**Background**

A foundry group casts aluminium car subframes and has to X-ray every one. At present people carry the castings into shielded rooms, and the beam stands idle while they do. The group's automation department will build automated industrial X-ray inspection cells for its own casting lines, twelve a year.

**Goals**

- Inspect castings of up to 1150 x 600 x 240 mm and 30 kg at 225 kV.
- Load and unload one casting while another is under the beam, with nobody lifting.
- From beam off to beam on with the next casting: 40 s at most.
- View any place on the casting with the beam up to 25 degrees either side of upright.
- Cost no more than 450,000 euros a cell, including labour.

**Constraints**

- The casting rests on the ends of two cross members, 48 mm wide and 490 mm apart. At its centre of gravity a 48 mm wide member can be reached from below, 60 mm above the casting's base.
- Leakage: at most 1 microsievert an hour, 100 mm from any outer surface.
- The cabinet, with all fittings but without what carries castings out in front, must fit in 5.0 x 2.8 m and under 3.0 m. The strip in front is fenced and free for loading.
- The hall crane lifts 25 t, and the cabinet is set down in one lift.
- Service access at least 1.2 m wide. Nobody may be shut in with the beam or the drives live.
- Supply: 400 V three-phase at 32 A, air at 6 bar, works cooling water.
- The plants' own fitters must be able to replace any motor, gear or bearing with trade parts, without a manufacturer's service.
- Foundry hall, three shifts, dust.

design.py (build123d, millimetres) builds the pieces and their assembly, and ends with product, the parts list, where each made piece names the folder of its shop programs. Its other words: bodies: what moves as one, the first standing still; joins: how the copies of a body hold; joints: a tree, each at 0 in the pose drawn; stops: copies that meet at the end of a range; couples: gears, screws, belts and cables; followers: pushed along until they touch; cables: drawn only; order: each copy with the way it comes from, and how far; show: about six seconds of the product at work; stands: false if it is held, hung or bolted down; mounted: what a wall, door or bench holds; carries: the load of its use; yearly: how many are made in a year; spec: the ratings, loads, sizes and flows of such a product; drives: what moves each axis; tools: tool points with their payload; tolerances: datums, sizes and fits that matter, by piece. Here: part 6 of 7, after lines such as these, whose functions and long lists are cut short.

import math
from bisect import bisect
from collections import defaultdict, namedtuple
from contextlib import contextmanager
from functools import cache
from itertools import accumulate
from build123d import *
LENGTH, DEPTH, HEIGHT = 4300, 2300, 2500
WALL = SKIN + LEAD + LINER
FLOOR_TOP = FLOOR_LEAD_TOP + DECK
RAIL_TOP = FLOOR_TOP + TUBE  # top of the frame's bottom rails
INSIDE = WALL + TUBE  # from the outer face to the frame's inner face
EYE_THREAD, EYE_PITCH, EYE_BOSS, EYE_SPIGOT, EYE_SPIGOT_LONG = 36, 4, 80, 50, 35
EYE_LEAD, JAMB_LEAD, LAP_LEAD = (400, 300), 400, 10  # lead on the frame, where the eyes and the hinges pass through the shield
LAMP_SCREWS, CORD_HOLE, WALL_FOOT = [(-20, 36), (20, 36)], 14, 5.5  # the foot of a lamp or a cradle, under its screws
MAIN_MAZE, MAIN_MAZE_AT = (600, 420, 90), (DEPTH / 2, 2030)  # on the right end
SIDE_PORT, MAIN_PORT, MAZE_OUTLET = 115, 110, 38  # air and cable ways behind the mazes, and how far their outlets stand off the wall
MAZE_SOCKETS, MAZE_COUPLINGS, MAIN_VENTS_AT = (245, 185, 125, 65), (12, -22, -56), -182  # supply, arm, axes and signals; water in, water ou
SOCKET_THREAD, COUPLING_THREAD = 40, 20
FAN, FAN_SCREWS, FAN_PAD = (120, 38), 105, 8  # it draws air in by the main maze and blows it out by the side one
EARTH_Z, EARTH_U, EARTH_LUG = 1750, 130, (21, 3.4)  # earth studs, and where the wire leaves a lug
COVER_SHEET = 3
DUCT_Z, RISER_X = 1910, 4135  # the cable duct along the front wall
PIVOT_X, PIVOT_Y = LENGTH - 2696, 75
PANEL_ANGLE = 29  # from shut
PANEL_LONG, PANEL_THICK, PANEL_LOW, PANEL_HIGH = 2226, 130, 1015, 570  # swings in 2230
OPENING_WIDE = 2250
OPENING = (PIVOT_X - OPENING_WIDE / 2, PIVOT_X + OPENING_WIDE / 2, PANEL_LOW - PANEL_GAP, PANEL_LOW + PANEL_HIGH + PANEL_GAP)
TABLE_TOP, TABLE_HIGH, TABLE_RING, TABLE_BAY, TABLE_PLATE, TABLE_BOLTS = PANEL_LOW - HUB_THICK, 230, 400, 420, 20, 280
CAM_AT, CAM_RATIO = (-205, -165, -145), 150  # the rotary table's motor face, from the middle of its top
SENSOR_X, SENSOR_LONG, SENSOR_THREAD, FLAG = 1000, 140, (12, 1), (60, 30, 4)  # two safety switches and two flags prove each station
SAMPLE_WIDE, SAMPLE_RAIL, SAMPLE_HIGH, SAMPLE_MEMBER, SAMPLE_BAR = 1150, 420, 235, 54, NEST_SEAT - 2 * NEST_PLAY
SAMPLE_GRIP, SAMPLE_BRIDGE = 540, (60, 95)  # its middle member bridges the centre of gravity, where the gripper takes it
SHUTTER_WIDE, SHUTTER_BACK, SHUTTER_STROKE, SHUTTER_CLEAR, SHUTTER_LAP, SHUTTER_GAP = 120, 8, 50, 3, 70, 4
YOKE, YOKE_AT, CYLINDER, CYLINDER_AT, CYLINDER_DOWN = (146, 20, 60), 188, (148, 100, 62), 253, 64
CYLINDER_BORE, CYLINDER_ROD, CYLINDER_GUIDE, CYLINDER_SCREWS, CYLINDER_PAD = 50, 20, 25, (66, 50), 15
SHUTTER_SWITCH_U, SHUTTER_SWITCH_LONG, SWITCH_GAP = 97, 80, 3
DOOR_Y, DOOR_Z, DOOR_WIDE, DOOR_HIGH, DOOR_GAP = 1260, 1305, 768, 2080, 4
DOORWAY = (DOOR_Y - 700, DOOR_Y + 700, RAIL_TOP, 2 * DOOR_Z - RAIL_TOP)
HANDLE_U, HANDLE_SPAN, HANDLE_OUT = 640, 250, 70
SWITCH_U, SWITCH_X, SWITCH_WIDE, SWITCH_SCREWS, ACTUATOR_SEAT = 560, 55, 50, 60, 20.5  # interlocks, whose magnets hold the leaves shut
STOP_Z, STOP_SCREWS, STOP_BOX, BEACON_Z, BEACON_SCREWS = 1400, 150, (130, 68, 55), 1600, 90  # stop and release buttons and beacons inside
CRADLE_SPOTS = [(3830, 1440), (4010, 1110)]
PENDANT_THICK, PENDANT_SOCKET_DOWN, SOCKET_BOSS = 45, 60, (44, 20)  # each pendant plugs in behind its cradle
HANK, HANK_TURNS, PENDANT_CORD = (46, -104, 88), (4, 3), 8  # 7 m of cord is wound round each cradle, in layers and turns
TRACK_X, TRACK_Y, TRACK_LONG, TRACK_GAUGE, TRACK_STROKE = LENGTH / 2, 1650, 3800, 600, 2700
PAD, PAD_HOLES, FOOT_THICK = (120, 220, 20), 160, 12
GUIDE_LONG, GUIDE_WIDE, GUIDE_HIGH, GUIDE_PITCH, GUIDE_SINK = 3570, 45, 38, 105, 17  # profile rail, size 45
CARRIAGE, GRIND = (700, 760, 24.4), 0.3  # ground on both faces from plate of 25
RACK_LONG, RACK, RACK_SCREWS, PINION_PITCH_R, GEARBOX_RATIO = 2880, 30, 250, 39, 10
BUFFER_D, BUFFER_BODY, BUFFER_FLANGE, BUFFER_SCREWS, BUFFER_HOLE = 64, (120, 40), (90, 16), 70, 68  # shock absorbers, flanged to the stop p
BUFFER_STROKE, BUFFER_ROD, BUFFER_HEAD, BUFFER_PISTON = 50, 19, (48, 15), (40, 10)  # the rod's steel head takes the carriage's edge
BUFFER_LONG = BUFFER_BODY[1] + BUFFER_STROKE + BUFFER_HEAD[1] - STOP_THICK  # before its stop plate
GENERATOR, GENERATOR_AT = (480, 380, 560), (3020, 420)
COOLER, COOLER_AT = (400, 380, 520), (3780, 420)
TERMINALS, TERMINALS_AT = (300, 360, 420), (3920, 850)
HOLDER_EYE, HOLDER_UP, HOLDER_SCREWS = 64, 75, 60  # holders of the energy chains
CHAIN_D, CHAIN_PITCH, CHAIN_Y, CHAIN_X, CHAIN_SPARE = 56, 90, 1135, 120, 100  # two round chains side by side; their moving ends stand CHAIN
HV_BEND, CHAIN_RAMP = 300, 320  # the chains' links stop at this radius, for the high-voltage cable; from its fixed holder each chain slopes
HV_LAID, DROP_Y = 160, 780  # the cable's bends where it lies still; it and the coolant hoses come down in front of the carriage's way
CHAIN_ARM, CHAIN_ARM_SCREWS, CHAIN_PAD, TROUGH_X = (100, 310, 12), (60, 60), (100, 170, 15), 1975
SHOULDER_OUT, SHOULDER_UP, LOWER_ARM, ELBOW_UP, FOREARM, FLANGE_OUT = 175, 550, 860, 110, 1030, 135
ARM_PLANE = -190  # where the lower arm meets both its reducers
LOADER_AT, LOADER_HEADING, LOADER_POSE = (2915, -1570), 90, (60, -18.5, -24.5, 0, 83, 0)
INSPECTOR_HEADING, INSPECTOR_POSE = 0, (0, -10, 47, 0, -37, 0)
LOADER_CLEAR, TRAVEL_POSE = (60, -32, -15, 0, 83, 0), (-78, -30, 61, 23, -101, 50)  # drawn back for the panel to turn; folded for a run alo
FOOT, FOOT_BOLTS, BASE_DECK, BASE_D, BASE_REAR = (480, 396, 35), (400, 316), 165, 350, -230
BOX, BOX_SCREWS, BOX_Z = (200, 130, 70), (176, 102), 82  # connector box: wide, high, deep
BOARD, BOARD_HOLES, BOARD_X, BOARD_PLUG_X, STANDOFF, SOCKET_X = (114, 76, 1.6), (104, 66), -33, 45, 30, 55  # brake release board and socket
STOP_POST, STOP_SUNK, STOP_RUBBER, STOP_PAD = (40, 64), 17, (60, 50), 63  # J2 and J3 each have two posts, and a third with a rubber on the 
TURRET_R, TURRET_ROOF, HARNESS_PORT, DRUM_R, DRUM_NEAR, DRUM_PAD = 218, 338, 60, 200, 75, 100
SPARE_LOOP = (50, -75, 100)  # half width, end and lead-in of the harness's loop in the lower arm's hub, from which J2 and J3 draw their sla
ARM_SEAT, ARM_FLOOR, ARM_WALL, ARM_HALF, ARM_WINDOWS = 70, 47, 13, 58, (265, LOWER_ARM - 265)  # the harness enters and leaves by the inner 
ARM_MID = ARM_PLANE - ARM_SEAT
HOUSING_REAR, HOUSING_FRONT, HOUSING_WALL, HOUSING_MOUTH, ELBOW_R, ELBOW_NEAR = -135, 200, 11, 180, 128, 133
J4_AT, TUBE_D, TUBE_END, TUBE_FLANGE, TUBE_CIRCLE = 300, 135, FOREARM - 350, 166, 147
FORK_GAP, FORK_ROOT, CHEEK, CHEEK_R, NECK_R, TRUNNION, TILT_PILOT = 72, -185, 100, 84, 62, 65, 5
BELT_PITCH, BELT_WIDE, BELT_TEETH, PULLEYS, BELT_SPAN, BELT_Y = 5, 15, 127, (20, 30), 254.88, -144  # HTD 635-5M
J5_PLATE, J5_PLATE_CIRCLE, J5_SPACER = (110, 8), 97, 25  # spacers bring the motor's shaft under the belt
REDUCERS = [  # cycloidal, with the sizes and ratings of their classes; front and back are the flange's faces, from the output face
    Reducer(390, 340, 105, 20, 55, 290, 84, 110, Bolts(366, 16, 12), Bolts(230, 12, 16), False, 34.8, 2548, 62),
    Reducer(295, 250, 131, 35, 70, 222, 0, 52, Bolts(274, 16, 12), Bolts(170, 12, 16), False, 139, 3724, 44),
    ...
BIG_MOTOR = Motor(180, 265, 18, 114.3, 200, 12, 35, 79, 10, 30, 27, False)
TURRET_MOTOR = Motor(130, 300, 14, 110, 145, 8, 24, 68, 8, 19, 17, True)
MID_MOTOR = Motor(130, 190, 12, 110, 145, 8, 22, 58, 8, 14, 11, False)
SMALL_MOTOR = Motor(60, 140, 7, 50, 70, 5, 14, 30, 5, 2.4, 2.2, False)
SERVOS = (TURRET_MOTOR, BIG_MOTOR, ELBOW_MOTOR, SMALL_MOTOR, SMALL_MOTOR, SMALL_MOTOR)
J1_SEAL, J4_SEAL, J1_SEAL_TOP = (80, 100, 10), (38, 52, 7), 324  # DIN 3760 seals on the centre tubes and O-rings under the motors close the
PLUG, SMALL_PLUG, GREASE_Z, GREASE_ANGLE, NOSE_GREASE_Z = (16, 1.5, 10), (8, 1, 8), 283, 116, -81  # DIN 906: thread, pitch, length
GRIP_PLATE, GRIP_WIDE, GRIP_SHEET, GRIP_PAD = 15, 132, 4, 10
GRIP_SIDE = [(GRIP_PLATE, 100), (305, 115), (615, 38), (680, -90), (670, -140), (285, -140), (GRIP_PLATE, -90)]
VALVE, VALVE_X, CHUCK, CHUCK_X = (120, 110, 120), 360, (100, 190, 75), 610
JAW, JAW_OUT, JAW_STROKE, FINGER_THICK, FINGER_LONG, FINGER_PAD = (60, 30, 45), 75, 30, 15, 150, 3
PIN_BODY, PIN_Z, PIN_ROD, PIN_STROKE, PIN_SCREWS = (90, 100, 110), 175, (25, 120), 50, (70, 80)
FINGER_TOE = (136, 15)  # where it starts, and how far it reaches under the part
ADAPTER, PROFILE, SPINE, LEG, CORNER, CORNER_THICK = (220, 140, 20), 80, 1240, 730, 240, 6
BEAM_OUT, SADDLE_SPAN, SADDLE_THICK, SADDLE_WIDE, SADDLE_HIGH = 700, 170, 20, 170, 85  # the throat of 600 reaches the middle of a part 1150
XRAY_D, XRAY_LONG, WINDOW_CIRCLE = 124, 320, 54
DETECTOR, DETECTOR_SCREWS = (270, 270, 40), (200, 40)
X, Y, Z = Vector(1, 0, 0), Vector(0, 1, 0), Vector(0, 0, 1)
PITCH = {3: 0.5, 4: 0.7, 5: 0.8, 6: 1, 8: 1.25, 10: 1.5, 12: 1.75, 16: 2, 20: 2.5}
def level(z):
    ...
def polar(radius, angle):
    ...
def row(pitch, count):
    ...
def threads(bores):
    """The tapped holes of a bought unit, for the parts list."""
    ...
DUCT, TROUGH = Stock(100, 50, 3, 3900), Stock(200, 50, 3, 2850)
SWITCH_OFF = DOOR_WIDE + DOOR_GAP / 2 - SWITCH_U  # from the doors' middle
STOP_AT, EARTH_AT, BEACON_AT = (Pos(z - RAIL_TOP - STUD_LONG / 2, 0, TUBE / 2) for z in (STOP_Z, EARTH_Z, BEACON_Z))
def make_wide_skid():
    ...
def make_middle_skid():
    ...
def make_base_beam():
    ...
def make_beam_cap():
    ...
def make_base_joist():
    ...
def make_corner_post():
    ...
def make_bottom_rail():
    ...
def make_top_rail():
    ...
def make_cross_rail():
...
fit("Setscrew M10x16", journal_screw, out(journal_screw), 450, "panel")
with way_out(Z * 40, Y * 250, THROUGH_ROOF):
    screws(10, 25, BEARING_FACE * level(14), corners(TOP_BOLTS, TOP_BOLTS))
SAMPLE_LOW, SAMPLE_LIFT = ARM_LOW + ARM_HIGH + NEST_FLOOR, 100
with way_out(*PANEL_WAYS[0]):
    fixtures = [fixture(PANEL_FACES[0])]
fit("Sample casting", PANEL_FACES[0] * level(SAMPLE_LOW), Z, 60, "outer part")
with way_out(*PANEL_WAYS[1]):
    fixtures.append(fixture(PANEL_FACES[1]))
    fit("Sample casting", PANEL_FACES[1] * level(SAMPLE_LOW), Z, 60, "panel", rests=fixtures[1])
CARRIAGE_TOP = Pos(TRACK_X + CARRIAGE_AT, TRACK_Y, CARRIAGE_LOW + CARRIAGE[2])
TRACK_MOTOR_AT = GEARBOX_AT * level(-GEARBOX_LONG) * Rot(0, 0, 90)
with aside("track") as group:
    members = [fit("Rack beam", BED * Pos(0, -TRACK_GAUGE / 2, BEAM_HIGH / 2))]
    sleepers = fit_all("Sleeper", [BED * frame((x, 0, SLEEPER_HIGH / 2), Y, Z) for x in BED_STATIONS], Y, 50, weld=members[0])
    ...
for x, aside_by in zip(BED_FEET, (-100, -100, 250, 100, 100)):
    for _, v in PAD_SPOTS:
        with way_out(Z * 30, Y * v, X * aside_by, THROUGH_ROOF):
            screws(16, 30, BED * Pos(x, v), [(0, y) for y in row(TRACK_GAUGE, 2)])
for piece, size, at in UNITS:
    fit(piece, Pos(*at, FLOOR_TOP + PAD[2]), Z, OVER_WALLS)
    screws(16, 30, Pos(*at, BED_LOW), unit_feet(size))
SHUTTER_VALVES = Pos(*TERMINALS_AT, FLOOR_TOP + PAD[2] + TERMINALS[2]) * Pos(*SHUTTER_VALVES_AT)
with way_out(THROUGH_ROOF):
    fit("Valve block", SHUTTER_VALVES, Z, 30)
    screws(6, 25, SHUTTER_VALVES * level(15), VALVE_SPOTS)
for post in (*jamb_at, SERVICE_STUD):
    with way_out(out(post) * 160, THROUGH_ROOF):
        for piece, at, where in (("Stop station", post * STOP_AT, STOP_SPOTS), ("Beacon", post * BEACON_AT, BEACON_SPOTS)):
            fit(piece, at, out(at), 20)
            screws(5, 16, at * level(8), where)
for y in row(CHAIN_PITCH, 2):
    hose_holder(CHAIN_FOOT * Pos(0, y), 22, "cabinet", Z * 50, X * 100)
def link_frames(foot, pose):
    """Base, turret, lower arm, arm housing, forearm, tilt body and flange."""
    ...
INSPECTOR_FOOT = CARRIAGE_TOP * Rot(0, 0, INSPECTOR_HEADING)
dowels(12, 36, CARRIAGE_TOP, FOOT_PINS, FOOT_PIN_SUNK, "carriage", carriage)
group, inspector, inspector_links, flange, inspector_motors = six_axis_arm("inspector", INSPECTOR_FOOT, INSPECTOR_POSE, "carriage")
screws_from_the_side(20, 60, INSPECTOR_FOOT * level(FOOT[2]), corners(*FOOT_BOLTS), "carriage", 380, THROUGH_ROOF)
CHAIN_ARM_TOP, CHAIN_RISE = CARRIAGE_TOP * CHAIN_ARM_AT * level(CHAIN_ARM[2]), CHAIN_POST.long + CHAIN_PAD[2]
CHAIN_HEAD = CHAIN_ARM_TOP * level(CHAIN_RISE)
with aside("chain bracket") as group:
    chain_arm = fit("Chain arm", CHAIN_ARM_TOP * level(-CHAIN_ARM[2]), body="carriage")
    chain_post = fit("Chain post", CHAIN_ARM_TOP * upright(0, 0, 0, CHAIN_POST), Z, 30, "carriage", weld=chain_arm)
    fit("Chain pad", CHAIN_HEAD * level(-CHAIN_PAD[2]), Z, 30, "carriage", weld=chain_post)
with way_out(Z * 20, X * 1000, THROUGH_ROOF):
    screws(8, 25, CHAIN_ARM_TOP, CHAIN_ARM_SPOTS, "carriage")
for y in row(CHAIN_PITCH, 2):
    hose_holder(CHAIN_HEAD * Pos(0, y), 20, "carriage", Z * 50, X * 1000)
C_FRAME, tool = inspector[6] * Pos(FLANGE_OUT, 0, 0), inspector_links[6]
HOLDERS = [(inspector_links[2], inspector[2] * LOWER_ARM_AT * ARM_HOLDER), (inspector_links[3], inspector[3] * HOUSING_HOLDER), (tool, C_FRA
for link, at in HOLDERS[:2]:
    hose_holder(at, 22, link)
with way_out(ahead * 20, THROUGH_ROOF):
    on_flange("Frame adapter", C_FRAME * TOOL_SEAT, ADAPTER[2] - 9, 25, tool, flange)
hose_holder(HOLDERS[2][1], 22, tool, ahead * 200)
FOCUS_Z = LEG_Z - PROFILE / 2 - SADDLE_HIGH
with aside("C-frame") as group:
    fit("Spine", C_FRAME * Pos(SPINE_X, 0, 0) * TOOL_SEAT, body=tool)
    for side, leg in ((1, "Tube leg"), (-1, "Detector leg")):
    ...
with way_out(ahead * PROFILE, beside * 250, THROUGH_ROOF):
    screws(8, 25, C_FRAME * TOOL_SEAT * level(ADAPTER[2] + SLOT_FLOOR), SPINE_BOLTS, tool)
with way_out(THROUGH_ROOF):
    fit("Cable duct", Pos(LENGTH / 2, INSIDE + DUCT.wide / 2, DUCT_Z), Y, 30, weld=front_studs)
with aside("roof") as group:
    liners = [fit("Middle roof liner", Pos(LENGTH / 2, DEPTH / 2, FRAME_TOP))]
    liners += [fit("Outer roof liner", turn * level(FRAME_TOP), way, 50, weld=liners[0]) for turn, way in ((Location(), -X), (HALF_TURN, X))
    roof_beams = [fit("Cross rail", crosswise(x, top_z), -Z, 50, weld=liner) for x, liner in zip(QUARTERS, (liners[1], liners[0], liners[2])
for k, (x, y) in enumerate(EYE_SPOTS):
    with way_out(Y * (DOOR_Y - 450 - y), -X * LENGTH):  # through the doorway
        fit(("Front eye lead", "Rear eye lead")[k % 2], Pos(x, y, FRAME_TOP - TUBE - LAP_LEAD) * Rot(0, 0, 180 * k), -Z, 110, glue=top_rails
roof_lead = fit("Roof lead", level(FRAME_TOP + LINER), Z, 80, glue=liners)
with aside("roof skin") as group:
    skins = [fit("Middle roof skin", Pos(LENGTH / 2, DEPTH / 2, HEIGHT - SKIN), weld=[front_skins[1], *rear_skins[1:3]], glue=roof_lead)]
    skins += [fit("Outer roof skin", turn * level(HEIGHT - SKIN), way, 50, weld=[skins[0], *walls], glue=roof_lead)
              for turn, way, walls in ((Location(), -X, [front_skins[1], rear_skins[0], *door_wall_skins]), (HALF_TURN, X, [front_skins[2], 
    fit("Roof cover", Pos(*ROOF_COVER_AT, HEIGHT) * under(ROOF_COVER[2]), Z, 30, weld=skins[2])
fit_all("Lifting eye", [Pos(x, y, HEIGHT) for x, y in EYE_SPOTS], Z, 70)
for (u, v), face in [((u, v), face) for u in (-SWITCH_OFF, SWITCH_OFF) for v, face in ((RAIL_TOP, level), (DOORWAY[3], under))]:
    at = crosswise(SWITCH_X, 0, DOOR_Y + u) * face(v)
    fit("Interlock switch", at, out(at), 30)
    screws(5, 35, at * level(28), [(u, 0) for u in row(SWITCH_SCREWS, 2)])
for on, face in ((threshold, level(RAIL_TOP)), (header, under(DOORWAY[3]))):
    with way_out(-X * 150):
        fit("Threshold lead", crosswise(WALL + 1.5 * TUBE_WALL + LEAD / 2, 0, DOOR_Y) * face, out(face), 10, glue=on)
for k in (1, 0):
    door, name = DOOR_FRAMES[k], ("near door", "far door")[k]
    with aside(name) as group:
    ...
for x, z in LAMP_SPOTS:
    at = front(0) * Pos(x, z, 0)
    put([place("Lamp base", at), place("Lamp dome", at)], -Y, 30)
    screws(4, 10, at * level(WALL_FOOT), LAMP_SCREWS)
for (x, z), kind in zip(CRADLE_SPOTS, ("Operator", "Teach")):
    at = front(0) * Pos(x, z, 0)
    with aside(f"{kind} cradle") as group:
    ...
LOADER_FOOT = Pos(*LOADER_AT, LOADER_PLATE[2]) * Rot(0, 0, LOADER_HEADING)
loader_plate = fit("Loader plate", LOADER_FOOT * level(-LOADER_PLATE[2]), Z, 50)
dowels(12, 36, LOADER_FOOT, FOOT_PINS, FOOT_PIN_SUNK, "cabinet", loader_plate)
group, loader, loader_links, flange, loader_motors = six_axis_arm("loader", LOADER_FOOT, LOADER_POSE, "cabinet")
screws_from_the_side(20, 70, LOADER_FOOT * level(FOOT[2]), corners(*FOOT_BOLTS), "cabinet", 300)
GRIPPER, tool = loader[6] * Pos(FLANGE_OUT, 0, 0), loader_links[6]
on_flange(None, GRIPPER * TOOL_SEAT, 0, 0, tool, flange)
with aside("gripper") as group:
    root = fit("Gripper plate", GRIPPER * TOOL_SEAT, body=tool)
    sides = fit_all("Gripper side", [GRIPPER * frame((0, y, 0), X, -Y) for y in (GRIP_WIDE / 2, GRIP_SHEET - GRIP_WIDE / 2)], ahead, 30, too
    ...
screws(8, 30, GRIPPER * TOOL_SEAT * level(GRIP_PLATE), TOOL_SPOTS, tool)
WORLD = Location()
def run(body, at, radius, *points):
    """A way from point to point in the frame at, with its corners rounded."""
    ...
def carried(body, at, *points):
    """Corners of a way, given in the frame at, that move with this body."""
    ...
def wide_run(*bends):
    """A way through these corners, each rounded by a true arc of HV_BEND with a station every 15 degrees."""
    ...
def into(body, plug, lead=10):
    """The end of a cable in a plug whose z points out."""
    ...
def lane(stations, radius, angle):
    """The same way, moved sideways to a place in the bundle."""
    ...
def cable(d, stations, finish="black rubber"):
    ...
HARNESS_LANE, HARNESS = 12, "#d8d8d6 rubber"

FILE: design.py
def arm_harness(at, link, motor_at, tool_end, air_end=None):
    plug = [m * motor_plug(servo) for m, servo in zip(motor_at, SERVOS)]
    box = BOX_FACE * Pos(SOCKET_X, 0, BOX[2] - 16)
    base = run(link[0], at[0], 50, box.position, (box * level(-95)).position, (-105, -30, 62), (0, 0, 62), (0, 0, BASE_DECK)) + run(link[1], at[1], 0, (0, 0, 280),
            (0, 0, TURRET_ROOF + 6))
    gap_y, (low, high), port_x = ARM_PLANE + 32, ARM_WINDOWS, COVER_PORT.position.X
    half, tip, ease = SPARE_LOOP
    spare = [(x, ARM_MID, z) for x, z in ((0, low), (-half, low - ease), (-half, tip), (half, tip), (half, high - 3 * ease), (0, high - ease))]
    trunk = (base + run(link[1], at[1], 42, (0, 0, TURRET_ROOF + 10), (0, 0, 394), (-50, gap_y, 400), (-80, gap_y, 540), (-55, gap_y, 640))
             + run(link[2], at[2], 45, (-70, gap_y, low - 14), (0, gap_y, low), *spare, (0, ARM_MID, high), (0, gap_y, high), (-90, gap_y, high + 20), (-150, gap_y, high + 65))
             + run(link[3], at[3], 42, (-240, gap_y - 8, -10), (port_x, gap_y - 8, ELBOW_UP), (port_x, 0, ELBOW_UP), (HOUSING_REAR + 20, 0, ELBOW_UP)))
    cable(11, lane(base, HARNESS_LANE, 0) + run(link[1], at[1], 36, (0, 50, 410), (-30, 125, 470), (-150, 150, 470), (-150, 150, 621), (-150, 110, 621))
          + into(link[1], plug[0]))
    cable(11, lane(base, HARNESS_LANE, 60) + run(link[1], at[1], 36, (15, 70, 385), (15, 160, 400), (15, 361, 470), (15, 361, SHOULDER_UP), (55, 361, SHOULDER_UP))
          + into(link[1], plug[1]))
    cable(9, trunk + run(link[3], at[3], 30, (-70, 0, 100), (0, 0, 76), (0, 55, 73)) + into(link[3], plug[2]), HARNESS)
    cable(7, lane(trunk, HARNESS_LANE, 120) + into(link[3], plug[3], 40), HARNESS)
    wrist = run(link[3], at[3], 0, (60, 0, ELBOW_UP), (HOUSING_FRONT, 0, ELBOW_UP)) + run(link[4], at[4], 0, (J4_AT - FOREARM, 0, 0), (TUBE_END - FOREARM - 60, 0, 0))
    lines = [lane(trunk, *way) + lane(wrist, 6, 90 * k) for k, way in enumerate(((HARNESS_LANE, 180), (HARNESS_LANE, 240), (HARNESS_LANE, 300), (17, 270)))]
    motor_x, cheek_y = -BELT_SPAN, CHEEK + 22
    cable(7, lines[0] + run(link[4], at[4], 22, (-375, 0, 16), (-345, 0, 16), (-305, 54, 16), (-286, 77, 16), (motor_x, 77, 16), (motor_x, 54 - J5_SPACER, 16))
          + into(link[4], plug[4], 0.5)[1:], HARNESS)
    cable(7, lines[1] + run(link[4], at[4], 22, (-375, 0, -4), (-345, 0, -4), (-305, 52, -4), (motor_x - 8, 70, -4), (motor_x + 10, cheek_y, -4), (0, cheek_y + 2, 0),
                            (0, CHEEK - 5, 0))
          + run(link[5], at[5], 22, (0, TRUNNION, 0), (0, 38, 0), (-146, 38, 0), (-146, -16, 0), (-112, -16, 0)) + into(link[5], plug[5]), HARNESS)
    for d, line, z, (u, _), ending in zip((7, 6), lines[2:], (-14, -22), TOOL_PORTS[1], (tool_end, air_end)):
        x, y = TOOL_PORTS[0].position.X + u, CHEEK + 17
        if ending:
            cable(d, line + run(link[4], at[4], 22, (-375, 0, z), (-345, 0, z), (-305, 52, z), (motor_x - 8, 70, z), (motor_x + 10, y, z), (x, y, z), (x, y, -105),
                                (x + 25, y, -135)) + ending, HARNESS)
    for d, x, y in ((6, BOARD_PLUG_X, 0), (4, BOARD_PLUG_X - 5, 30)):
        cable(d, run(link[0], at[0] * BOX_FACE, 3 * d, (SOCKET_X - 19, y / 3, BOX[2] - 10), (BOARD_X + x, y, BOX[2] - 10), (BOARD_X + x, y, STANDOFF + BOARD[2])))


def round_the_flange(body, at, x, *points):
    """A tool's line takes a loose turn round the flange, which gives the wrist its slack."""
    return run(body, at, 30, (x, 88, -35), *((x, *polar(92, angle)) for angle in range(15, 226, 30)), *points)


GRIP_LOW, DETECTOR_Z = GRIP_SIDE[4][1], PROFILE / 2 - LEG_Z + COVER_SHEET + DETECTOR[2] - 7
arm_harness(loader, loader_links, loader_motors,
            *(round_the_flange(loader_links[6], GRIPPER, x, (x, y, GRIP_LOW + 5), (80, y, GRIP_LOW + 5), (220, y, GRIP_LOW + 45), (PAD_PORT, y, GRIP_LOW + 45), (PAD_PORT, y, GRIP_LOW - 42),
                               (VALVE_X + VALVE[0] / 2, y, GRIP_LOW - 42)) for x, y in ((-22, 17), (-13, -17))))
arm_harness(inspector, inspector_links, inspector_motors,
            round_the_flange(inspector_links[6], C_FRAME, -16, (-16, 70, -200), (60, 70, -430), (260, 70, -470), (320, 0, DETECTOR_Z), (BEAM_OUT - DETECTOR[0] / 2, 0, DETECTOR_Z)))
for y in (-12, 12):  # air to each side of the gripper's and the pin's pistons
    cable(6, run(loader_links[6], GRIPPER, 0, (VALVE_X + VALVE[0] / 2, y, GRIP_LOW - 60), (CHUCK_X - CHUCK[0] / 2, y, GRIP_LOW - 60)))
    cable(6, run(loader_links[6], GRIPPER, 20, (VALVE_X + VALVE[0] / 2, y / 2, GRIP_LOW - 30), (PAD_PORT, y / 2, GRIP_LOW - 30), (PAD_PORT, y / 2, 0),
                 (PIN_AIR, y / 2, 0),
                 (PIN_AIR, y / 2, PIN_Z + PIN_BODY[2] / 2 + 3 * y), ((GRIP_PLATE + PIN_BODY[0]) / 2, y / 2, PIN_Z + PIN_BODY[2] / 2 + 3 * y)))

# The two energy chains; the one with the high-voltage cable and the hoses goes on over the inspection arm, in three loose loops
CARRIAGE_X, TROUGH_END = CARRIAGE_TOP.position.X, TROUGH_X + TROUGH.long / 2
CHAIN_IN, CHAIN_HIGH = CHAIN_FOOT.position.Z + HOLDER_UP, CHAIN_HEAD.position.Z + HOLDER_UP
CHAIN_STRAIGHT = TRACK_STROKE / 2 + CHAIN_SPARE  # the two straight runs together, which the stroke shares out between them
HOSE_Y, HARNESS_Y = (CHAIN_Y + y for y in row(CHAIN_PITCH, 2))


def chain_way(y):
    foot, head = CHAIN_FOOT.position.X, CHAIN_HEAD.position.X
    turn = (foot - CHAIN_RAMP + head - CHAIN_STRAIGHT) / 2 - HV_BEND
    return wide_run(*carried("cabinet", WORLD, (foot + 20, y, CHAIN_IN), (foot - 60, y, CHAIN_IN), (foot - CHAIN_RAMP + 60, y, CHAIN_LOW)),
                    *carried("carriage", WORLD, (turn, y, CHAIN_LOW), (turn, y, CHAIN_HIGH), (head + 20, y, CHAIN_HIGH)))


def to_chain(d, y, *points):
    """From these points along the trough's floor, and up to a chain's fixed end."""
    foot, z = CHAIN_FOOT.position.X, TROUGH_FLOOR + d / 2 + 1
    return run("cabinet", WORLD, 4 * d, *((*p, z)[:3] for p in points), (foot + 380, y, z), (foot + 180, y, CHAIN_IN), (foot + 130, y, CHAIN_IN))


def through_holder(k, before, after):
    """Two corners on the axis of a holder on the inspection arm."""
    return carried(*HOLDERS[k], (-before, 0, HOLDER_UP), (after, 0, HOLDER_UP))


def to_tube(stations, up):
    """A line of the dress pack, and its way on from the last holder to the tube's end."""
    body, start, _ = stations[-1]
    x, y, _ = Plane(C_FRAME).to_local_coords(start)
    return stations + wide_run((body, start), *carried(body, C_FRAME, (x, y + up, FOCUS_Z - 75 + up), (XRAY_END - 100, 0, FOCUS_Z + up), (XRAY_END, 0, FOCUS_Z + up)))


XRAY_END = BEAM_OUT + 120 - XRAY_LONG
dress = chain_way(HOSE_Y)[:-1] + wide_run(
    *carried("carriage", Pos(CHAIN_HEAD.position.X, HOSE_Y, CHAIN_HIGH), (0, 0, 0), (140, 0, 0), (710, 10, -490), (660, 510, 380), (190, 200, 380)),
    *through_holder(0, 140, 120), *carried(inspector_links[3], inspector[3], (-610, -630, 20)),
    *through_holder(1, 230, 130), *carried(inspector_links[6], C_FRAME, (-250, 530, -90), (-170, 140, -500)),
    *through_holder(2, 170, 20))
cable(CHAIN_D, dress)
cable(CHAIN_D, chain_way(HARNESS_Y))
generator_top, cooler_top, terminal_top = (FLOOR_TOP + PAD[2] + size[2] for size in (GENERATOR, COOLER, TERMINALS))
x, z = GENERATOR_AT[0], generator_top + 25
cable(28, run("cabinet", WORLD, HV_LAID, (*GENERATOR_AT, z), (*GENERATOR_AT, z + HV_LAID + 10), (x, DROP_Y, z + HV_LAID + 10), (x, DROP_Y, CHAIN_IN + 80), (x, HOSE_Y, CHAIN_IN),
              (CHAIN_FOOT.position.X + 200, HOSE_Y, CHAIN_IN)) + to_tube(lane(dress, 9, 0), 0))
for side, colour in ((1, "#b02820 rubber"), (-1, "#2850a0 rubber")):
    x, y = COOLER_AT[0] - 150 + 20 * side, HOSE_Y + 21 * side
    cable(12, to_chain(12, y, (x, COOLER_AT[1], cooler_top), (x, COOLER_AT[1], cooler_top + 80), (x - 150, DROP_Y, cooler_top + 80), (x - 150, DROP_Y), (x - 150, y))
          + to_tube(lane(dress, 15, -130 * side), -32 * side), colour)


def from_terminals(y):
    """Out of the terminal box's left face and down; the last corner lies on the floor."""
    x = TERMINALS_AT[0] - TERMINALS[0] / 2
    return (x, y, FLOOR_TOP + 240), (x - 130, y, FLOOR_TOP + 240), (x - 130, y)


ON_CARRIAGE, harness_y = Pos(CARRIAGE_X, TRACK_Y, CHAIN_HIGH - CHAIN_RISE), HARNESS_Y - TRACK_Y
socket = INSPECTOR_FOOT * BOX_FACE * Pos(SOCKET_X, 0, BOX[2] + 10)
_, socket_y, socket_z = socket.position - ON_CARRIAGE.position
cable(25, to_chain(25, HARNESS_Y, *from_terminals(TERMINALS_AT[1] + 160), (TROUGH_END + 70, HARNESS_Y)) + lane(chain_way(HARNESS_Y), 6, 0)
      + run("carriage", ON_CARRIAGE, 80, (200, harness_y, CHAIN_RISE), (310, harness_y, CHAIN_RISE), (310, -290, 0), (-460, -290, 0), (-460, socket_y, socket_z), (-360, socket_y, socket_z))
      + into("carriage", socket))
plug = TRACK_MOTOR_AT * motor_plug(MID_MOTOR)
_, plug_y, plug_z = plug.position - ON_CARRIAGE.position
x = -CARRIAGE[0] / 2 - (BUFFER_LONG - BUFFER_STROKE) / 2  # in the gap that an overrun leaves between carriage and stop plate
cable(9, to_chain(9, HARNESS_Y - 18, *from_terminals(TERMINALS_AT[1] + 125), (TROUGH_END + 70, HARNESS_Y - 18)) + lane(chain_way(HARNESS_Y), 12, 180)
      + run("carriage", ON_CARRIAGE, 35, (240, harness_y, CHAIN_RISE - 32), (310, harness_y, CHAIN_RISE - 32), (310, -290, -32), (x, -290, -32), (x, -180, -32), (x, -180, plug_z),
            (-160, -180, plug_z), (-160, plug_y, plug_z), (-100, plug_y, plug_z)) + into("carriage", plug))

# The cabinet's own wiring rises beside the terminal box and runs in the duct; it comes down on the room's side of the duct or on the wall's
DUCT_LANES, ROOM_SIDE, WALL_SIDE, OVER_DUCT, OVER_DOORS = 8, INSIDE + DUCT.wide + 20, WALL + 29, DUCT_Z + 90, DOORWAY[3] + 70
duct_lanes = iter(range(5 * DUCT_LANES))


def by_duct(d, x, *points, start=None):
    """From the terminal box along the duct, up out of it at x, and on through these points."""
    layer, k = divmod(number := next(duct_lanes), DUCT_LANES)
    start = start or (TERMINALS_AT[0] + TERMINALS[0] / 2, TERMINALS_AT[1] - 160 + 8 * number, terminal_top - 100)
    y, z = INSIDE + 10 + 10 * k, DUCT_Z + DUCT.wall + 5 + 9 * layer
    riser = RISER_X + 3 * k
    return run("cabinet", WORLD, 3 * d, start, (riser, *start[1:]), (riser, start[1], z), (riser, y, z), (x, y, z), (x, y, OVER_DUCT), *points)


def from_above(d, target, *points, start=None):
    """Down the room's side to the height of the target, and past the panel's sweep if that lies under it."""
    x = target.X if target.Z > OPENING[2] else PIVOT_X + math.copysign(OPENING_WIDE / 2 + 25, target.X - PIVOT_X)
    y = ROOM_SIDE + 6 * max(d - 6, 0)
    return by_duct(d, x, (x, y, OVER_DUCT), (x, y, target.Z), *[(target.X, y, target.Z)] * (x != target.X), *points, start=start)


def by_doors(d, x, y, *points):
    return by_duct(d, x, (x, ROOM_SIDE + 60, OVER_DOORS), (x, y, OVER_DOORS), *points)


y = TERMINALS_AT[1] - 160

cable(16, run("cabinet", WORLD, 50, *((*p, FLOOR_TOP + 9)[:3] for p in (*from_terminals(y), (GENERATOR_AT[0] + 150, y))), (GENERATOR_AT[0] + 150, y, 520),
              (GENERATOR_AT[0] + 150, GENERATOR_AT[1] + GENERATOR[1] / 2, 520)))
for x in (PIVOT_X - SENSOR_X, PIVOT_X + SENSOR_X):
    cable(5, by_duct(5, x, (x, PIVOT_Y, OVER_DUCT), (x, PIVOT_Y, OPENING[3] + SENSOR_LONG)))
plug = PANEL_MOTOR_AT * motor_plug(MID_MOTOR)
x, z, _ = DRIVE_PORT
cable(9, from_above(9, Vector(x, 0, z - 160), (x, WALL_SIDE, z - 160), (x, WALL_SIDE, z), (x, plug.position.Y, z), (x, plug.position.Y, z + 32)) + into("cabinet", plug, 3)[1:])
for x, z, _ in LAMP_PORTS:
    cable(6, by_duct(6, x, (x, WALL_SIDE, OVER_DUCT), (x, WALL_SIDE, z), (x, 0, z)))
fan = (FAN_FACE * Pos(30, 4 - FAN[0] / 2, FAN[1])).position
cable(5, by_duct(5, fan.X + 100, (fan.X + 100, ROOM_SIDE, OVER_DUCT), (fan.X + 100, ROOM_SIDE, fan.Z), fan + X * 100, fan))
for post, side in zip((*jamb_at, SERVICE_STUD), (1, -1, 1)):
    for seat, off in ((STOP_AT, 75), (BEACON_AT, 60)):
        beside_it, socket = ((post * seat * Pos(0, side * v, 22)).position for v in (off, STOP_BOX[1] / 2))
        cable(6, from_above(6, beside_it, beside_it, socket) if post is SERVICE_STUD else by_doors(6, beside_it.X, beside_it.Y, beside_it, socket))
for k, y in enumerate((DOOR_Y - SWITCH_OFF, DOOR_Y + SWITCH_OFF)):
    x, jamb_y, low, high = INSIDE + LAP_LEAD + 6 + 8 * k, DOORWAY[0] - 25, RAIL_TOP + 14, DOORWAY[3] - 14
    cable(6, by_doors(6, x, jamb_y, (x, jamb_y, low), (x, y, low), (SWITCH_X + SWITCH_WIDE / 2, y, low)))
    cable(6, by_doors(6, x + 30, y, (x + 30, y, high), (SWITCH_X + SWITCH_WIDE / 2, y, high)))
valve_ports = ((SHUTTER_VALVES * Pos(VALVE[0] / 2, v, z)).position for z in (30, 50, 70, 90) for v in row(16, 3))
for seat in (at * Pos(u, 0) for at, tabs, _ in SHUTTERS.values() for u in tabs):
    u, v, z = *SHUTTER_SWITCH_SPOT, -SWITCH_GAP - SHUTTER_SWITCH_LONG
    points = [(seat * Pos(*p)).position for p in ((u + 40, v, z - 18), (u, v, z - 18), (u, v, z))]
    cable(5, from_above(5, points[0], *points))
    for way in (-1, 1):
        port = (seat * Pos(8 * way, CYLINDER_AT + 30 * way, CYLINDER[2] - CYLINDER_DOWN)).position
        cable(6, from_above(6, port, port, start=tuple(next(valve_ports))), "#2850a0 rubber")
for (x, z, _), spot in zip(PENDANT_PORTS, CRADLE_SPOTS):
    cable(8, by_duct(8, x - 70, (x - 70, WALL_SIDE, OVER_DUCT), (x - 70, WALL_SIDE, z - 150), (x, WALL_SIDE, z - 150), (x, WALL_SIDE, z), (x, 10 - SOCKET_BOSS[1], z)))
    (half, low, high), (layers, turns), pitch = HANK, HANK_TURNS, PENDANT_CORD + 0.2
    hank = [(side * (half + pitch * n), y + math.copysign(pitch * n, y), 14 + pitch * (k if n % 2 else turns - 1 - k))
            for n in range(layers) for k in range(turns) for side, y in ((1, low), (1, high), (-1, high), (-1, low))]
    back = CRADLE_FACE * Pos(-half - 30, 40, 0)
    cable(PENDANT_CORD, run("cabinet", front(0) * Pos(*spot, 0), 3 * PENDANT_CORD, (0, -PENDANT_SOCKET_DOWN, SOCKET_BOSS[1] + 6), (0, -PENDANT_SOCKET_DOWN, 62), (0, low - 15, 62),
                            *hank[:-1], (hank[-1][0], low + 10, hank[-1][2]), (back * level(-40)).position, back.position))
x = COOLER_AT[0] + 130
cable(12, run("cabinet", WORLD, 40, (x, TERMINALS_AT[1] - 60, terminal_top), (x, TERMINALS_AT[1] - 60, cooler_top + 90), (x, COOLER_AT[1], cooler_top + 90),
              (x, COOLER_AT[1], cooler_top)))
EARTH, lug_end = "#8fb020 rubber", lambda at: (at * Pos(EARTH_LUG[0], 0, EARTH_LUG[1])).position
x, y, z = lug_end(FRAME_EARTH * level(1))
cable(6, run("cabinet", WORLD, 25, (x - 140, y, terminal_top), (x - 140, y, z - 80), (x, y, z - 80), (x, y, z)), EARTH)
for leaf, on_jamb, on_leaf, way in zip(("near door", "far door"), JAMB_EARTHS, DOOR_EARTHS, (1, -1)):
    cable(6, run("cabinet", Pos(lug_end(on_jamb)), 25, (0, 0, 0), (0, 0, -50), (5, 110 * way, -60), (5, 110 * way, -110))
          + run(leaf, Pos(lug_end(on_leaf * level(1))), 25, (70, 0, -260), (70, 0, -320), (0, 0, -320), (0, 0, 0)), EARTH)
box_top = [Vector(TERMINALS_AT[0] - 30, TERMINALS_AT[1] + y, terminal_top) for y in (130, 80, 30, -10)]
water = [Vector(COOLER_AT[0] + x, COOLER_AT[1] + 120, cooler_top) for x in (40, 0)]
for d, u, inner, (y, z), ending in zip((20, 25, 16, 12, 12, 12, 8), MAZE_SOCKETS + MAZE_COUPLINGS, (16,) * 4 + (24,) * 3,
                                       ((-2, 32), (-8, 8), (24, 12), (22, -14), (0, -22), (-20, -18), (-32, 0)), (*box_top, *water, (SHUTTER_VALVES * level(VALVE[2])).position)):
    start, y, z = (MAZE_FLOOR * Pos(u, 0, -inner)).position, MAIN_MAZE_AT[0] + y, MAIN_MAZE_AT[1] + z
    cable(d, run("cabinet", WORLD, 3 * d, start, start + Z * 50, (start.X, y, z), (LENGTH - 220, y, z), (LENGTH - 220, y, 1300), (ending.X, ending.Y, 1000), ending))



def inspecting(carriage_x, tilt=0):
    return {**posed("inspector", INSPECTOR_POSE, (-22.7, -15.6, 54.2, 75.4, -72.5, tilt - 49.2)), "track": carriage_x - CARRIAGE_X}


def pose_for(foot, flange):
    """The six angles that bring an arm's flange there, elbow up."""
    angle = lambda a, b, across: math.degrees(math.acos((a * a + b * b - across * across) / (2 * a * b)))
    heading = lambda y, x: math.degrees(math.atan2(y, x))
    wrist = (foot.inverse() * flange * Pos(-FLANGE_OUT, 0, 0)).position
    far, high = math.hypot(wrist.X, wrist.Y) - SHOULDER_OUT, wrist.Z - SHOULDER_UP
    span, fore = math.hypot(far, high), math.hypot(FOREARM, ELBOW_UP)
    arm = (heading(wrist.Y, wrist.X), heading(far, high) - angle(LOWER_ARM, span, fore), 90 + heading(ELBOW_UP, FOREARM) - angle(LOWER_ARM, fore, span))
    hand = Plane(link_frames(foot, (*arm, 0, 0, 0))[3].inverse() * flange)
    return *arm, heading(hand.x_dir.Y, -hand.x_dir.Z), math.degrees(math.acos(hand.x_dir.X)), heading(hand.y_dir.X, hand.z_dir.X)


def at_part(lift):
    """The toes pass under the bridge of the outer part, at its centre of gravity."""
    toes = Pos(PIVOT_X, PIVOT_Y - SAMPLE_GRIP, PANEL_LOW + SAMPLE_LOW + SAMPLE_BRIDGE[0] + lift - 1) * Rot(0, 0, 90)
    return posed("loader", LOADER_POSE, pose_for(LOADER_FOOT, toes * Pos(-CHUCK_X - 70, 0, CHUCK[2] + JAW[2] / 2 + 3 + FINGER_TOE[0] - GRIP_LOW)))


PARKED, GRIP_STROKE = {**posed("inspector", INSPECTOR_POSE, INSPECTOR_POSE), "track": 0}, JAW_OUT - JAW[1] / 2 - FINGER_THICK - FINGER_PAD - SAMPLE_BAR / 2
jaws = lambda shut: {"jaw 1": shut * GRIP_STROKE, "jaw 2": shut * GRIP_STROKE, "locating pin": -shut * PIN_STROKE}
lifting = lambda lift: {**at_part(lift), "outer part": lift}
show = [{"move": {"panel": -PANEL_ANGLE}, "seconds": 0.7},
        {"move": dict.fromkeys(SHUTTERS, SHUTTER_STROKE), "seconds": 0.5},
        {"move": {**inspecting(850), **at_part(260)}, "seconds": 1.3},
        {"move": {**inspecting(880, 30), **at_part(0)}, "seconds": 0.6},
        {"move": jaws(1), "seconds": 0.3},
        *({"move": {**inspecting(880 + 21 * k, tilt), **lifting(SAMPLE_LIFT * (1 - abs(k - 4) / 4))}, "seconds": 0.15}
          for k, tilt in enumerate((20, 10, 0, -10, -20, -30, -22, -15), 1)),
        {"move": {**inspecting(1100), **jaws(0)}, "seconds": 0.3},
        {"move": at_part(260), "seconds": 0.4},
        {"move": {**PARKED, **posed("loader", LOADER_POSE, LOADER_CLEAR), **dict.fromkeys(SHUTTERS, 0)}, "seconds": 1.2},
        {"move": {"panel": 180 - PANEL_ANGLE}, "seconds": 3}]

# ================================================================ Parts list

WHITE, GREY, DARK, BLUE = "#f1f1ef paint", "#dcdcda paint", "#3c3c3c paint", "#1b2c55 paint"
STEEL, ALUMINIUM, SHEET_ALUMINIUM, CAST_ALUMINIUM = "mild steel S235", "aluminium 6061-T6", "aluminium 5052-H32", "aluminium A356"
LEAD_DENSITY, RESIN_DENSITY, ALUMINIUM_DENSITY = 11.34e-3, 1.6e-3, 2.68e-3  # grams a cubic millimetre
pieces = {}


def made(material, finish, *names, **more):
    for name in names:
        pieces[name] = {"folder": name.lower().replace(" ", "_"), "material": material, "finish": finish, **more}


def bought(name, what, finish, kg, material="steel", bores=(), **more):
    pieces[name] = {"bought": what, "material": material, "finish": finish, "grams": round(1000 * kg, 1), **({"threads": threads(bores)} if bores else {}), **more}


def stud(d, low, high, pitch=None, male=True):
    return [{"male": male, "d": d, "pitch": pitch or PITCH[d], "from": (0, 0, low), "to": (0, 0, high)}]


made(STEEL, GREY, "Base beam", "Beam cap", "Base joist", "Wide skid", "Middle skid", "Deck plate", "Corner post", "Bottom rail", "Top rail", "Cross rail", "Threshold",
     "Stud", "Door jamb",
     "Door header", "Lintel", "Sill", "Sill post", "Table post", "Bearing pad", "Fan pad", "Floor pad", "Lower front skin", "Upper front skin", "Right front skin",
     "Rear skin", "Near door wall skin",
     "Far door wall skin", "End skin", "Surround", "Side maze cover", "Main maze cover", "Door skin", "Door rim", "Door liner", "Astragal", "Wall lug", "Door lug")
made(STEEL, GREY, "Service stud", "Floor tie", "Cylinder pad", "Cable duct", "Chain trough", "Chain pad", "Chain arm", "Chain post")
made(STEEL, WHITE, "Outer roof skin", "Middle roof skin")
made(STEEL, WHITE, "Eye boss", threads=stud(EYE_THREAD, -EYE_SPIGOT_LONG, WALL, EYE_PITCH, False))
made(STEEL, "#8a8482 paint", "Floor plate", "Middle floor plate", "Lower front liner", "Upper front liner", "Right front liner", "Rear liner", "Near door wall liner", "Far door wall liner",
     "End liner",
     "Outer roof liner", "Middle roof liner")
made(STEEL, DARK, "Head reveal", "Sill reveal", "Jamb reveal", "Table plate", "Roof cover", "Bottom chord", "Top chord", "Panel rib", "Panel end", "Panel hub",
     "Station flag", "Bracket back",
     "Bracket shelf", "Bracket gusset", "Track beam", "Rack beam", "Sleeper", "Bed foot", "Rail seat", "Stop plate", "Carriage plate", "Drive bracket", "Loader plate",
     "Motor plate")
made(STEEL, DARK, "Table hood", "Hood lug", "Head shutter", "Sill shutter", "End shutter", "Toggle plate", "Toggle pawl", "Turret dog")
made(STEEL, BLUE, "Panel face")
made("steel C45", "blackened steel", "Journal", "Hinge pin", "Tool flange", "Wrist stub", "Tool ring", "Wrist ring", "Toggle bush", "Stop post")
made("alloy steel 42CrMo4", "steel", "J1 pinion", "J4 pinion")
made("cast iron", DARK, "Arm base")
made(CAST_ALUMINIUM, WHITE, "Turret", "Lower arm", "Arm housing", "Forearm tube", "Wrist fork", "Tilt body")
made(ALUMINIUM, WHITE, "Gear case", "J6 motor plate", "Large cap", "Small cap")
made(ALUMINIUM, "aluminium", "J1 centre tube", "J4 centre tube", "J5 motor plate", "Frame adapter", "Corner plate", "Saddle", "Saddle cap")
made(ALUMINIUM, "#8c8c8a paint", "Gripper plate")
made("aluminium 6063-T6", "aluminium", "Support arm", "Spine", "Tube leg", "Detector leg")
made(SHEET_ALUMINIUM, "#585856 paint", "Gripper side", "Gripper strap", "Gripper pad", "Pin shelf", "Finger", "Finger toe", "Tie bar")
made(SHEET_ALUMINIUM, "aluminium", "Detector tray")
made("brass C360", "brass", "Collimator")
made("rubber NBR", "black rubber", "Finger pad")
made("acetal (POM)", "black plastic", "Nest")
made("PA12", WHITE, "Rear cover", "Belt cover", "Cable cover", "Wrist cap", "Connector box")
made("PA12", "#9a9a9a paint", "Pendant cradle")
made("FR4", "green", "Brake board")

for name, make in (("Front lead", make_front_lead), ("Rear lead", make_rear_lead), ("Door wall lead", make_door_wall_lead), ("End lead", make_end_lead),
                   ("Roof lead", make_roof_lead),
                   ("Floor lead", make_floor_lead), ("Door lead", make_door_lead), ("Side maze lead", make_side_maze_lead), ("Main maze lead", make_main_maze_lead),
                   ("Middle panel lead", make_middle_panel_lead), ("Outer panel lead", make_outer_panel_lead), ("Floor tie lead", make_floor_tie_lead),
                   ("Jamb lead", make_jamb_lead), ("Front eye lead", make_front_eye_lead), ("Rear eye lead", make_rear_eye_lead),
                   ("Bay floor lead", make_bay_floor_lead), ("Bay side lead", make_bay_side_lead),
                   ("Sill lead", make_sill_lead), ("Head lead", make_head_lead), ("Reveal lead", make_reveal_lead), ("Cord lead", make_cord_lead),
                   ("Collar lead", make_collar_lead), ("Table hood lead", make_table_hood_lead), ("Head shutter lead", make_head_shutter_lead),
                   ("Sill shutter lead", make_sill_shutter_lead), ("End shutter lead", make_end_shutter_lead), ("Astragal lead", make_astragal_lead),
                   ("Threshold lead", make_threshold_lead), ("Handle lead", make_handle_lead)):
    bought(name, f"rolled lead sheet Pb 99.94, cut to size: {name.lower()}", "#70747a paint", make().volume * LEAD_DENSITY / 1000, "lead")
for name, make in (("Rail bed", make_rail_bed), ("Rack bed", make_rack_bed)):
    bought(name, f"filled epoxy levelling resin, poured: {name.lower()}", "#40464a plastic", make().volume * RESIN_DENSITY / 1000, "epoxy resin")
for k, (r, share) in enumerate(zip(REDUCERS, (0.13, 0.05, 0.03, 0.1, 0.025, 0.04))):
    what = f"{'hollow ' * bool(r.bore)}cycloidal reducer, {r.flange} flange, {r.ratio} to 1, {r.rated} N m, with angular contact bearings, lip seals and an O-ring on its spigot, greased"
    bought(f"J{k + 1} reducer case", what, "blackened steel", 0.3 * r.kg, bores=ADAPTER_HOLES if r.adapter else ())
    bought(f"J{k + 1} reducer carrier", what, "steel", (0.7 - share) * r.kg, bores=() if r.through else carrier_holes(r))
    bought(f"J{k + 1} reducer input", what, "steel", share * r.kg)
for name, motor, finish in (("Shoulder motor", BIG_MOTOR, DARK), ("Turret motor", TURRET_MOTOR, WHITE), ("Elbow motor", MID_MOTOR, WHITE),
                            ("Axis motor", MID_MOTOR, DARK), ("Wrist motor", SMALL_MOTOR, DARK)):
    what = f"AC servo motor 400 V, {motor.side} flange, {motor.torque} N m, with 24 V spring brake {round(1.2 * motor.torque)} N m and multi-turn absolute encoder ({name.lower()})"
    bought(name, what, finish, 0.72 * motor.kg, "aluminium and steel")
    bought(name + " rotor", what, "steel", 0.28 * motor.kg)
what = f"rotary table {TABLE_RING}, roller cam reducer {CAM_RATIO} to 1, 1500 N m, with crossed roller bearing"
bought("Rotary table case", what, DARK, 105, "cast iron", TABLE_CASE_HOLES)
bought("Rotary table dial", what, "blackened steel", 55, bores=TABLE_DIAL_HOLES)
bought("Rotary table cam", what, "steel", 10)
what = f"planetary gearbox 115, {GEARBOX_RATIO} to 1, 140 N m"
bought("Gearbox case", what, "aluminium", 4.5, bores=GEARBOX_CASE_HOLES)
bought("Gearbox output", what, "steel", 1.6)
bought("Gearbox input", what, "steel", 0.6)
what = f"rack set, module 3, rack {RACK_LONG} long, pinion 26 teeth"
bought("Rack", what, "steel", 19)
bought("Rack pinion", what, "steel", 1.1, bores=RACK_PINION_HOLES)
what = f"profile rail and carriage 45, flanged, {GUIDE_LONG} long, 77.6 kN"
bought("Profile rail", what, "bright steel", 37)
bought("Rail block", what, "bright steel", 2.7, bores=RAIL_BLOCK_HOLES)
what = f"hydraulic shock absorber, body {BUFFER_D}, stroke {BUFFER_STROKE}, 1700 J a stroke, self-compensating for 460 to 1850 kg, with return spring and square flange"
bought("Track buffer", what, "blackened steel", 2.9)
bought("Buffer rod", what, "chrome", 0.5)
bought("Top bearing housing", "flanged self-aligning ball bearing unit, shaft 25, bolts 70 apart", DARK, 0.65, "cast iron")
bought("Top bearing ring", "flanged self-aligning ball bearing unit, shaft 25, bolts 70 apart", "bright steel", 0.15, "bearing steel 100Cr6", TOP_BEARING_RING_HOLES)
bought("Wrist bearing outer ring", "ball bearing 61812-2RS, 60 x 78 x 10", "bright steel", 0.06, "bearing steel 100Cr6")
bought("Wrist bearing inner ring", "ball bearing 61812-2RS, 60 x 78 x 10", "bright steel", 0.05, "bearing steel 100Cr6")
bought("Motor pulley", f"timing pulley HTD 5M, {PULLEYS[0]} teeth, 15 mm belt, bore 14, keyway, flanged", "steel", 0.08, bores=MOTOR_PULLEY_HOLES)
bought("Reducer pulley", f"timing pulley HTD 5M, {PULLEYS[1]} teeth, 15 mm belt, bore 15, keyway", "steel", 0.22, bores=REDUCER_PULLEY_HOLES)
bought("Wrist belt", f"timing belt HTD 5M, {BELT_WIDE} wide, endless, {BELT_TEETH * BELT_PITCH} long", "black rubber", 0.033, "rubber", flexible=True)
bought("Lifting eye", "high-tensile eye bolt M36, 16000 kg", "zinc steel", 2.1, threads=stud(EYE_THREAD, -54, 0, EYE_PITCH))
bought("Wall grommet", f"rubber cable grommet for a {CORD_HOLE} hole, bore 10", "black rubber", 0.004, "rubber")
bought("Harness grommet", f"rubber cable grommet for a {HARNESS_PORT} hole, flared", "#c8c8c6 rubber", 0.05, "rubber")
bought("Port grommet", f"rubber cable grommet for a {MAIN_PORT} hole", "black rubber", 0.06, "rubber")
bought("Stop rubber", f"polyurethane buffer sleeve {STOP_POST[0]} x {STOP_RUBBER[0]} x {STOP_RUBBER[1]}, 90 Shore A", "black rubber", 0.095, "rubber")
for name, size, kg in (("J1 seal", J1_SEAL, 0.062), ("J4 seal", J4_SEAL, 0.014)):
    bought(name, "rotary shaft seal {} x {} x {}, type A, nbr".format(*size), "black rubber", kg, "rubber")
for name, (d, pitch, long), kg in (("Large plug", PLUG, 0.0123), ("Small plug", SMALL_PLUG, 0.002)):
    bought(name, f"taper screw plug DIN906 M{d}x{pitch}, steel, hexagon socket {d // 2}", "blackened steel", kg, threads=stud(d, -long, 0, pitch))
bought("Grease nipple", "grease nipple M8x1, DIN 71412 A, straight", "zinc steel", 0.0044, threads=stud(8, -GREASE_NIPPLE_DEEP, 0, 1))
bought("Motor spacer", f"aluminium round spacer M5 x {J5_SPACER}, plain, outside 10", "aluminium", 0.004, "aluminium")
bought("Pull dowel", "hardened dowel pin 10 x 28 with a pulling thread M6, ISO 8735", "bright steel", 0.015, bores=PULL_DOWEL_HOLES)
bought("Hinge bush", "sintered bush 20 x 25 x 25", "bronze", 0.03, "sintered bronze")
bought("Hinge washer", "thrust washer 20 x 36 x 2", "bronze", 0.012, "phosphor bronze")
bought("Door handle", f"bow handle, {HANDLE_SPAN} centres, M8", "black paint", 0.6, "aluminium", HANDLE_HOLES)
bought("Interlock switch", "coded safety interlock switch 24 V, two channels, with a 500 N holding magnet", "#c0281e plastic", 0.45, "PBT-GF30")
bought("Interlock actuator", "coded actuator for a safety switch, with a floating armature", "black plastic", 0.2, "PBT-GF30")
bought("Stop station", "emergency stop button and door release button in a housing, two channels, 24 V", "yellow plastic", 0.35, "PC")
bought("Beacon", "monitored warning beacon 24 V 12 W, with horn and work light", "#e8b020 plastic", 0.35, "PC")
for name, long, kg in (("Proximity switch", SENSOR_LONG, 0.09), ("Shutter switch", SHUTTER_SWITCH_LONG, 0.05)):
    bought(name, f"inductive safety switch M12 x 1, {long} long, 24 V, range 4, two monitored outputs, PL e", "steel", kg, "brass", threads=stud(SENSOR_THREAD[0], 0, long, SENSOR_THREAD[1]))
bought("Switch nut", "lock nut M12 x 1", "steel", 0.002, "brass", threads=stud(SENSOR_THREAD[0], 0, 2.5, SENSOR_THREAD[1], False))
what = f"guided air cylinder, bore {CYLINDER_BORE}, stroke {SHUTTER_STROKE}, 6 bar, with pilot check valves and position switches"
bought("Shutter cylinder", what, "aluminium", 1.9, "aluminium")
bought("Shutter rod", what, "chrome", 2.3, bores=SHUTTER_ROD_HOLES)
bought("Fan frame", "axial fan 120 x 120 x 38, 24 V 7 W, 185 m3/h, with finger guard", "black plastic", 0.2, "PBT-GF30")
bought("Fan rotor", "axial fan 120 x 120 x 38, 24 V 7 W, 185 m3/h, with finger guard", "black plastic", 0.12, "PBT-GF30")
bought("Earth stud", "weld stud M8 x 16, ISO 13918 PT, copper plated, for earth", "copper", 0.006, threads=stud(8, 2, 16))
bought("Earth lug", "bare ring terminal 10 mm2, M8", "steel", 0.004, "copper")
bought("Lamp base", "monitored warning lamp 24 V 3 W, wall mounted", "black plastic", 0.2, "PC")
bought("Lamp dome", "monitored warning lamp 24 V 3 W, wall mounted", "#e8b020 plastic", 0.08, "PC")
bought("Operator pendant", "mobile operator panel 24 V with stop button and key switch", "#303030 plastic", 1.2, "PC-ABS")
bought("Operator screen", "mobile operator panel 24 V with stop button and key switch", "white plastic", 0.15, "glass")
bought("Teach pendant", "teach pendant 24 V with joystick and stop button", "#38383a plastic", 1.2, "PC-ABS")
bought("Teach screen", "teach pendant 24 V with joystick and stop button", "black plastic", 0.12, "glass")
bought("Generator", "high-voltage generator 225 kV, 400 V 2 kW", GREY, 150)
bought("Terminal box", "terminal box with safe inputs, the generator's contactors and a 24 V 20 A supply, 400 V", GREY, 25, bores=TERMINAL_BOX_HOLES)
bought("Hose holder", f"hose holder for a dress pack, eye {HOLDER_EYE}", "black plastic", 0.12, "PA6-GF30")
bought("Cooler", "water-to-water X-ray tube cooler 400 V, 3 kW of cooling", GREY, 60)
bought("X-ray tube", "metal-ceramic X-ray tube 225 kV, water cooled, focal spot 0.4", "steel", 11, bores=XRAY_TUBE_HOLES)
bought("Detector", "flat panel detector 210 x 210, 24 V", "#202020 paint", 5.5, "aluminium", DETECTOR_HOLES)
bought("Sample casting", "the customer's aluminium subframe, under inspection", "aluminium", round(make_sample_casting().volume * ALUMINIUM_DENSITY / 1000), CAST_ALUMINIUM,
       prop=True)  # supplied by the customer, not bought
bought("Valve block", "pneumatic valve block, three 5/2 solenoid valves 24 V", "#585856 paint", 1.2, "aluminium")
what = f"parallel gripper with double-acting air cylinder, {JAW_STROKE} stroke a jaw, 1100 N at 6 bar, with a spring that keeps it shut without air, and position switches"
bought("Gripper body", what, "#585856 paint", 2.8, "aluminium")
bought("Gripper jaw", what, "blackened steel", 0.5)
bought("Pin cylinder", f"compact air cylinder, bore 40, stroke {PIN_STROKE}, 6 bar, with position switches", "#585856 paint", 1.6, "aluminium", PIN_CYLINDER_HOLES)
bought("Pin rod", f"compact air cylinder, bore 40, stroke {PIN_STROKE}, 6 bar, with position switches", "chrome", 0.7)
bought("Harness socket", "keyed hybrid panel socket M40, 630 V 40 A, with signal and air contacts", "black plastic", 0.15, "zinc",
       threads=stud(SOCKET_THREAD, -16, 0, 1.5))
bought("Socket nut", "lock nut M40 x 1.5", "steel", 0.02, "brass", threads=stud(SOCKET_THREAD, 0, 6, 1.5, False))
bought("Pendant socket", "keyed panel socket M20, 24 V, 17 contacts", "steel", 0.04, "zinc", threads=stud(COUPLING_THREAD, -10, 0, 1.5))
bought("Bulkhead coupling", "bulkhead quick coupling M20 for water or air, 10 bar", "brass", 0.11, "brass", threads=stud(COUPLING_THREAD, -14, 0, 1.5))
bought("Coupling nut", "lock nut M20 x 1.5", "steel", 0.005, "brass", threads=stud(COUPLING_THREAD, 0, 3, 1.5, False))
bought("Standoff", f"hexagon standoff M3 x {STANDOFF}, male and female", "brass", 0.003, "brass", threads=threads(STANDOFF_HOLES) + stud(3, -6, 0))
STANDARDS = {"Screw": "ISO4762", "Setscrew": "ISO4026", "Nut": "ISO4032", "Washer": "ISO7089", "Dowel": "ISO2338", "O-ring": "ORING"}

for name in places:
    kind, _, size = name.partition(" ")
    if kind in STANDARDS:
        pieces[name] = {"bought": f"{STANDARDS[kind]} {size}"}


def copies(name, piece):
    return [at * piece for at in places[name]]


if __name__ == "__main__":
    assembly = Compound(children=[
        *copies("Base beam", make_base_beam()),  # Base beam
        *copies("Base joist", make_base_joist()),  # Base joist
        *copies("Beam cap", make_beam_cap()),  # Beam cap
        *copies("Wide skid", make_wide_skid()),  # Wide skid
        *copies("Middle skid", make_middle_skid()),  # Middle skid
        *copies("Deck plate", make_deck_plate()),  # Deck plate
        *copies("Floor tie", make_floor_tie()),  # Floor tie
        *copies("Floor lead", make_floor_lead()),  # Floor lead
        *copies("Floor plate", make_floor_plate()),  # Floor plate
        *copies("Middle floor plate", make_middle_floor_plate()),  # Middle floor plate
        *copies("Floor pad", make_floor_pad()),  # Floor pad
        *copies("Chain trough", make_chain_trough()),  # Chain trough
        *copies("Chain pad", make_chain_pad()),  # Chain pad
        *copies("Corner post", make_corner_post()),  # Corner post
        *copies("Bottom rail", make_bottom_rail()),  # Bottom rail
        *copies("Threshold", make_threshold()),  # Threshold
        *copies("Cross rail", make_cross_rail()),  # Cross rail
        *copies("Stud", make_stud()),  # Stud
        *copies("Service stud", make_service_stud()),  # Service stud
        *copies("Door jamb", make_door_jamb()),  # Door jamb
        *copies("Wall lug", make_wall_lug()),  # Wall lug
        *copies("Earth stud", make_earth_stud()),  # Earth stud
        *copies("Door header", make_door_header()),  # Door header
        *copies("Table post", make_table_post()),  # Table post
        *copies("Sill post", make_sill_post()),  # Sill post
        *copies("Sill", make_sill()),  # Sill
        *copies("Lintel", make_lintel()),  # Lintel
        *copies("Top rail", make_top_rail()),  # Top rail
        *copies("Eye boss", make_eye_boss()),  # Eye boss
        *copies("Table plate", make_table_plate()),  # Table plate
        *copies("Bearing pad", make_bearing_pad()),  # Bearing pad
        *copies("Cylinder pad", make_cylinder_pad()),  # Cylinder pad
        *copies("Lower front liner", make_lower_front_liner()),  # Lower front liner
        *copies("Upper front liner", make_upper_front_liner()),  # Upper front liner
        *copies("Right front liner", make_right_front_liner()),  # Right front liner
        *copies("Rear liner", make_rear_liner()),  # Rear liner
        *copies("Near door wall liner", make_near_door_wall_liner()),  # Near door wall liner
        *copies("Far door wall liner", make_far_door_wall_liner()),  # Far door wall liner
        *copies("Fan pad", make_fan_pad()),  # Fan pad
        *copies("End liner", make_end_liner()),  # End liner
        *copies("Floor tie lead", make_floor_tie_lead()),  # Floor tie lead
        *copies("Jamb lead", make_jamb_lead()),  # Jamb lead
        *copies("Earth lug", make_earth_lug()),  # Earth lug
        *copies("Bay floor lead", make_bay_floor_lead()),  # Bay floor lead
        *copies("Bay side lead", make_bay_side_lead()),  # Bay side lead
        *copies("Sill lead", make_sill_lead()),  # Sill lead
        *copies("Head lead", make_head_lead()),  # Head lead
        *copies("Reveal lead", make_reveal_lead()),  # Reveal lead
        *copies("Door wall lead", make_door_wall_lead()),  # Door wall lead
        *copies("End lead", make_end_lead()),  # End lead
        *copies("Front lead", make_front_lead()),  # Front lead
        *copies("Rear lead", make_rear_lead()),  # Rear lead
        *copies("Near door wall skin", make_near_door_wall_skin()),  # Near door wall skin
        *copies("Far door wall skin", make_far_door_wall_skin()),  # Far door wall skin
        *copies("Side maze cover", make_side_maze_cover()),  # Side maze cover
        *copies("Side maze lead", make_side_maze_lead()),  # Side maze lead
        *copies("End skin", make_end_skin()),  # End skin
        *copies("Main maze cover", make_main_maze_cover()),  # Main maze cover
        *copies("Main maze lead", make_main_maze_lead()),  # Main maze lead
        *copies("Harness socket", make_harness_socket()),  # Harness socket
        *copies("Socket nut", make_socket_nut()),  # Socket nut
        *copies("Bulkhead coupling", make_bulkhead_coupling()),  # Bulkhead coupling
        *copies("Coupling nut", make_coupling_nut()),  # Coupling nut
        *copies("Lower front skin", make_lower_front_skin()),  # Lower front skin
        *copies("Upper front skin", make_upper_front_skin()),  # Upper front skin
        *copies("Right front skin", make_right_front_skin()),  # Right front skin
        *copies("Surround", make_surround()),  # Surround
        *copies("Sill reveal", make_sill_reveal()),  # Sill reveal
        *copies("Jamb reveal", make_jamb_reveal()),  # Jamb reveal
        *copies("Head reveal", make_head_reveal()),  # Head reveal
        *copies("Rear skin", make_rear_skin()),  # Rear skin
        *copies("Wall grommet", make_wall_grommet()),  # Wall grommet
